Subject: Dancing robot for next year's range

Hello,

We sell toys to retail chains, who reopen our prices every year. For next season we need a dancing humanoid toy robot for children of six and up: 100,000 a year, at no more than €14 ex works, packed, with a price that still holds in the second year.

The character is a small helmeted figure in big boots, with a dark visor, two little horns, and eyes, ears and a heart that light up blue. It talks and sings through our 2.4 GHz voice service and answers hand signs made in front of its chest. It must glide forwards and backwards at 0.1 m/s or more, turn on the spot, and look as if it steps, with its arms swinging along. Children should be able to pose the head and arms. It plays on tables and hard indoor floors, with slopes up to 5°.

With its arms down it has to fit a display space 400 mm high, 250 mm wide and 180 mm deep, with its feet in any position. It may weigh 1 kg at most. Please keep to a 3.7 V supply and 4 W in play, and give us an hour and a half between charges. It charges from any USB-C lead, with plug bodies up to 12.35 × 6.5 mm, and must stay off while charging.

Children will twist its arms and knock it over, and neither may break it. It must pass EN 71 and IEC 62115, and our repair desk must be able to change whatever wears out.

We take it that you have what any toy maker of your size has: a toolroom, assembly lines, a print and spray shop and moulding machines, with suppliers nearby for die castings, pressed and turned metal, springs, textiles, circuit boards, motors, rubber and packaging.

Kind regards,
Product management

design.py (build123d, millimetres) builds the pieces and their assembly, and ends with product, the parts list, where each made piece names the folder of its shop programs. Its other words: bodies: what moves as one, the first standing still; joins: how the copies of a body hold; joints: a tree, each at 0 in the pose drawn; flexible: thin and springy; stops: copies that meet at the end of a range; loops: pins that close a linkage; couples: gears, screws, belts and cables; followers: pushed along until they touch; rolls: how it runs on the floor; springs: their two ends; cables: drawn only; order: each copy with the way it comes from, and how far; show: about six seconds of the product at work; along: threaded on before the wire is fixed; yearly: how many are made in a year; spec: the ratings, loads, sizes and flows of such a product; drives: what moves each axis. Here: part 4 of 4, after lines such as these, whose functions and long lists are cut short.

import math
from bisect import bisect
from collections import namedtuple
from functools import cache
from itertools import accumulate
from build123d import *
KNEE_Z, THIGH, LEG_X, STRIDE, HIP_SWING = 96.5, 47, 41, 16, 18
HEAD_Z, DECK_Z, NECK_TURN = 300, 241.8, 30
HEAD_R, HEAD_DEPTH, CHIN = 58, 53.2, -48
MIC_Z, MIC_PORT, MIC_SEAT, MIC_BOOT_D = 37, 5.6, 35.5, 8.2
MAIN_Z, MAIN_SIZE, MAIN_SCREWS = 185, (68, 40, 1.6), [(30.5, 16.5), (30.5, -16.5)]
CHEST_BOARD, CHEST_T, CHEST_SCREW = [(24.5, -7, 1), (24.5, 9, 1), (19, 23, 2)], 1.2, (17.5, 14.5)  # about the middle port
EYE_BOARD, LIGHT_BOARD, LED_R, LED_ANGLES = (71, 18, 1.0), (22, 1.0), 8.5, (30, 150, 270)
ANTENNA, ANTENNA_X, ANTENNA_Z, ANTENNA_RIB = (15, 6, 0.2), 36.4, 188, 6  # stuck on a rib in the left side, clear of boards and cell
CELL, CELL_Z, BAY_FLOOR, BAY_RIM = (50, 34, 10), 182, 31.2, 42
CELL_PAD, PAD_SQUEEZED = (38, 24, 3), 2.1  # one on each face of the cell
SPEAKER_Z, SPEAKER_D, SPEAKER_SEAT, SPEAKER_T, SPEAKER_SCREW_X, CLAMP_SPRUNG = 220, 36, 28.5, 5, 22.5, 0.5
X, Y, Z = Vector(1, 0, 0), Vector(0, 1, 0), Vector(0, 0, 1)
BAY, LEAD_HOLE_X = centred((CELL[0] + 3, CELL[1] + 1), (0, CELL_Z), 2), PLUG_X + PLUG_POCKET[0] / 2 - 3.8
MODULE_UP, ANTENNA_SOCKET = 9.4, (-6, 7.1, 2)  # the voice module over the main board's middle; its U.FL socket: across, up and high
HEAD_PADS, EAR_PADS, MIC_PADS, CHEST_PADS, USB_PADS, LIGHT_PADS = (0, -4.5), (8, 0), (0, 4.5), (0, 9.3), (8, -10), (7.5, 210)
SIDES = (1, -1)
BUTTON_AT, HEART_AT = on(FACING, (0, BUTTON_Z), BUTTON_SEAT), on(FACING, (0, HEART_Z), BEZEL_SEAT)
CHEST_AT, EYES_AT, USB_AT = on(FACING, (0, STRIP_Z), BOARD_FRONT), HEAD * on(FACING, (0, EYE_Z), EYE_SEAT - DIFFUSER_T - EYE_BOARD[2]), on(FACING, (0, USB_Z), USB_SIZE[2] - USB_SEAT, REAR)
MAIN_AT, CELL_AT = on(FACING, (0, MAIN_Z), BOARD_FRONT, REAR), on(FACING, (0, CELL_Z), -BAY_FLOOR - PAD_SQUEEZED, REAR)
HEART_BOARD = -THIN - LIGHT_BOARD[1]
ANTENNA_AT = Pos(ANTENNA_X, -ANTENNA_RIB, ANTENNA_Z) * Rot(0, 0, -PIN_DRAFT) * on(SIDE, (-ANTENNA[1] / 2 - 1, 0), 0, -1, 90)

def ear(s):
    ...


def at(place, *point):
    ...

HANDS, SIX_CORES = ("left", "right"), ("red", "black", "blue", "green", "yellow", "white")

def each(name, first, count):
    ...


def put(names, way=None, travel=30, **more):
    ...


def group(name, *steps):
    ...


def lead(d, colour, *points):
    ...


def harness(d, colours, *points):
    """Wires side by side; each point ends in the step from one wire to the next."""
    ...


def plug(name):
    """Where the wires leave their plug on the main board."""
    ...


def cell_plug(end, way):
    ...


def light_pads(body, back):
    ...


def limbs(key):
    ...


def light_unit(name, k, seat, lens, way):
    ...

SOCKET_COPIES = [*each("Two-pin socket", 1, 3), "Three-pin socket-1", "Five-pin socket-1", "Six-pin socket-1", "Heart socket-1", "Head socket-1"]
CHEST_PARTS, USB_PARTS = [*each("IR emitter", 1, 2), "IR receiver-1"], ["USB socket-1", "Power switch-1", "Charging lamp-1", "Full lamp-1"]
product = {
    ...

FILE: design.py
    # Supply rails
    #   VBUS  5 V, 0.5 A: USB-C socket -> charger on the USB board -> five-wire lead -> cell; it watches the cell's thermistor, and lights the red or the green lamp.
    #         VBUS also holds the power transistors off, so that nothing else loads the charger and the charge ends.
    #   VBAT  3.7 V, 2.4 A peak: cell -> 3 A plug under the cell -> three-wire lead -> resettable fuse -> two 4 A power transistors -> VSYS. The slide switch, on the five-wire lead, works them and is the stop: it cuts both drives.
    #   VSYS  2.9 to 4.2 V: DRV8847 motor driver (limited to 0.6 A a motor, so 1 W when stalled; the module reads its shunts) -> a red and a black wire through each hip, thigh and knee -> wheel motors;
    #         amplifier (0.45 A) -> two wires -> speaker; step-up converter to 3.9 V (0.75 A) -> regulator; a divider gives the module the cell's level.
    #   +3V3  0.6 A from the regulator, 0.55 A at the peak: voice module, with a coaxial lead to its antenna; chest lead -> infrared emitters, receiver and key;
    #         LED drivers -> head lead -> eye board -> ear boards, and heart lead -> heart board; two RC filters -> head lead -> eye board -> microphone.
    # There are no encoders or fans: moves are timed, and the driver shorts the motors to stop the boots.
    "cables": [
        *limbs("cables"),
        *harness(0.9, SIX_CORES, plug("head"), ("torso", (-9, -11, 208), (0.8, 0.2, 1), X * 1.2), ("torso", (0, 0, DECK_Z - 8), Z, X), ("head", (0, 0, HEAD_Z + CHIN + 5), Z, X), ("head", (0, -9, HEAD_Z - 11), (0, -0.6, 1), X * 1.4), ("head", at(EYES_AT, *HEAD_PADS), -Y, X * 2)),
        *(wire for s in SIDES for wire in harness(0.9, ("red", "blue"), ("head", at(EYES_AT, s * EAR_PADS[0], EAR_PADS[1]), Y, Z * 2), ("head", (s * 26, -4, HEAD_Z - 4), X * s, Z), light_pads("head", ear(s) * Pos(0, 0, -LIGHT_BOARD[1])))),
        *harness(0.9, ("yellow", "black"), ("head", at(EYES_AT, *MIC_PADS), Y, X * 2), ("head", (0, -6, HEAD_Z + 26), Z, X), ("head", (0, 3.9 - MIC_SEAT, HEAD_Z + MIC_Z), -Y, X * 2)),
        *harness(0.9, SIX_CORES, plug("chest"), ("torso", (11, -12, 208), (-0.8, 0, 1), X * 1.3), ("torso", at(CHEST_AT, *CHEST_PADS, -CHEST_T), -Y, X * 2)),
        *harness(0.9, ("red", "blue"), plug("heart"), ("torso", (-34.5, -10.5, 187), (-1, 0, -1), Z), ("torso", (-37, -23, 186), -Y, Z), ("torso", (-29, -28, 186), X, Z), ("torso", (-15, -27.5, 181), (1, 0, -0.6), Z * 1.2), light_pads("torso", HEART_AT * Pos(0, 0, HEART_BOARD))),
        *harness(1.1, SIX_CORES[:5], plug("usb"), ("torso", (6, 5, 168), Y, X * 1.3), ("torso", at(USB_AT, *USB_PADS), Y, X * 2)),
        *harness(1.1, ("red", "black"), plug("speaker"), ("torso", (28, 5, 194), (-0.3, 1, 0), X * 1.4), ("torso", (12, 15, 203), (-1, 0.6, 0.4), Z * 1.4), ("torso", (5, SPEAKER_SEAT - 2.5, SPEAKER_Z - 12.5), Y, X * 4)),
        lead(1.1, "grey", ("torso", at(MAIN_AT, ANTENNA_SOCKET[0], -MODULE_UP - ANTENNA_SOCKET[1], MAIN_SIZE[2] + ANTENNA_SOCKET[2]), (0, 0.6, -1)), ("torso", (4, -17.5, 187), (1, 0, -0.3)), ("torso", (27, -14.5, 181), X), ("torso", at(ANTENNA_AT, 2 - ANTENNA[0] / 2, 0, ANTENNA[2]), (1, 0.3, 0.3))),
        *harness(1.3, ("red", "yellow", "black"), plug("cell"), ("torso", (0, 6, CELL_Z - 5), (0.5, 1, 0.3), (X + Z) * 1.2), ("torso", (LEAD_HOLE_X + 1, BAY_FLOOR - 9, CELL_Z), Y, Z * 2), cell_plug(1, -X)),
        *harness(1.3, ("red", "yellow", "black"), cell_plug(-1, -X), ("torso", (2.5 - CELL[0] / 2, BAY_FLOOR + PAD_SQUEEZED, CELL_Z), Y, Z * 2)),
    ],
    "order": [
        *limbs("order"),
        group("hips", put("Hip frame-1"), put("Hip axle-1", X, 75), put("Anchor rod-1", X, 60), *limbs("hips"), put("Rocker-1", Z, 10), put("Rocker screw-1", Z, 10), put("Centring spring-1", Z, 8)),
        group("face", put("Face mask-1"), put("Goggle plate-1", Y, 40), put("Eye diffuser-1", Y, 40), put("Eye board-1", Y, 25), put(each("Eye screw", 1, 2), Y, 30)),
        group("microphone", put("Microphone boot-1"), put("Microphone-1", Y, 5)),
        *(light_unit(f"{hand} ear", k, f"Ear ring-{k}", f"Ear centre-{k}", X * s) for k, (hand, s) in enumerate(zip(HANDS, SIDES), 1)),
        group("head", put("Helmet front-1"), put("Visor-1", Y, 60), put("@microphone", Y, 40), put("@face", Y, 55), put(each("Mask screw", 1, 4), Y, 20), put("@left ear", Y, 20), put("@right ear", Y, 20), put(each("Horn", 1, 2), Y, 12), put("Neck tie-1", Y, 12), put("Helmet rear-1", Y, 25), put(each("Helmet screw", 1, 4), Y, 35), put("Neck ring-1", -Z, 14), put("Collar-1", -Z, 18)),
        light_unit("heart", 3, "Heart bezel-1", "Heart lens-1", -Y),
        group("chest unit", put("Chest board-1"), put(CHEST_PARTS, -Y, 5), put(["Key-1", "Key plunger-1"], -Y, 5)),
        group("main unit", put("Main board-1"), put(SOCKET_COPIES, Y, 5)),
        group("usb unit", put("USB board-1"), put(USB_PARTS, Y, 5)),
        group("back", put("Torso rear-1"), put("Speaker-1", -Y, 35), put("Speaker clamp-1", -Y), put(each("Speaker screw", 1, 2), -Y, 35), put("@usb unit", -Y, 45), put(each("USB screw", 1, 2), -Y, 35)),
        group("cell", put("Cell-1"), put("Cell pad-2", -Y, 5)),
        group("cover", put("Cell cover-1"), put(each("Cover screw", 1, 2), Y, 20), put(each("Cover clip", 1, 2), path=[[0, 0, -4], [0, -20, 0]]), put("Cell pad-1", -Y, 25)),
        put("Torso front-1"), put("Antenna-1", path=[[-3, 0, 0], [0, 20, 0]]), put("Button-1", Y, 45), put("Sensor strip-1", Y, 50), put("@heart", Y, 55), put(each("Bezel screw", 1, 2), Y, 40), put("@chest unit", Y, 45), put(each("Chest screw", 1, 2), Y, 35), put("@main unit", Y), put(each("Main screw", 1, 4), Y, 35),
        put("@hips", Y, 130), *limbs("arms"), put("@head", Y, 90), put("@back", Y, 90), put(each("Torso screw", 1, 6), Y, 40), put("Cell plug-1", Y, 22), put("@cell", Y, 18), put("@cover", Y, 25),
    ],
    "show": [
        {"light": True, "seconds": 0.3},
        {"move": {"left hip": -2 * STRIDE, "roll": 60}, "seconds": 0.7},
        {"move": {"left hip": 0, "roll": 120}, "seconds": 0.7},
        {"move": {"left clutch": 72, "right clutch": 72, "left elbow": 60, "right elbow": 60, "left spread": 25, "right spread": 25, "neck": 25}, "seconds": 1},
        {"move": {"left hip": -2 * STRIDE, "roll": 190, "neck": -25, "left wrist": 70, "right wrist": -70}, "seconds": 0.8},
        {"move": {"left hip": 0, "roll": 260, "neck": 25, "left wrist": -70, "right wrist": 70}, "seconds": 0.8},
        {"move": {"left hip": -2 * STRIDE, "roll": 130, "neck": 0, "left wrist": 0, "right wrist": 0}, "seconds": 1},
        {"move": {"left hip": 0, "roll": 0, **{f"{hand} {joint}": 0 for hand in HANDS for joint in ("clutch", "elbow", "spread")}}, "seconds": 1},
    ],
    "spec": {"size": [None, None, 360], "grams": 800, "volts": 3.7, "watts": 4, "run_hours": 1.5},
}
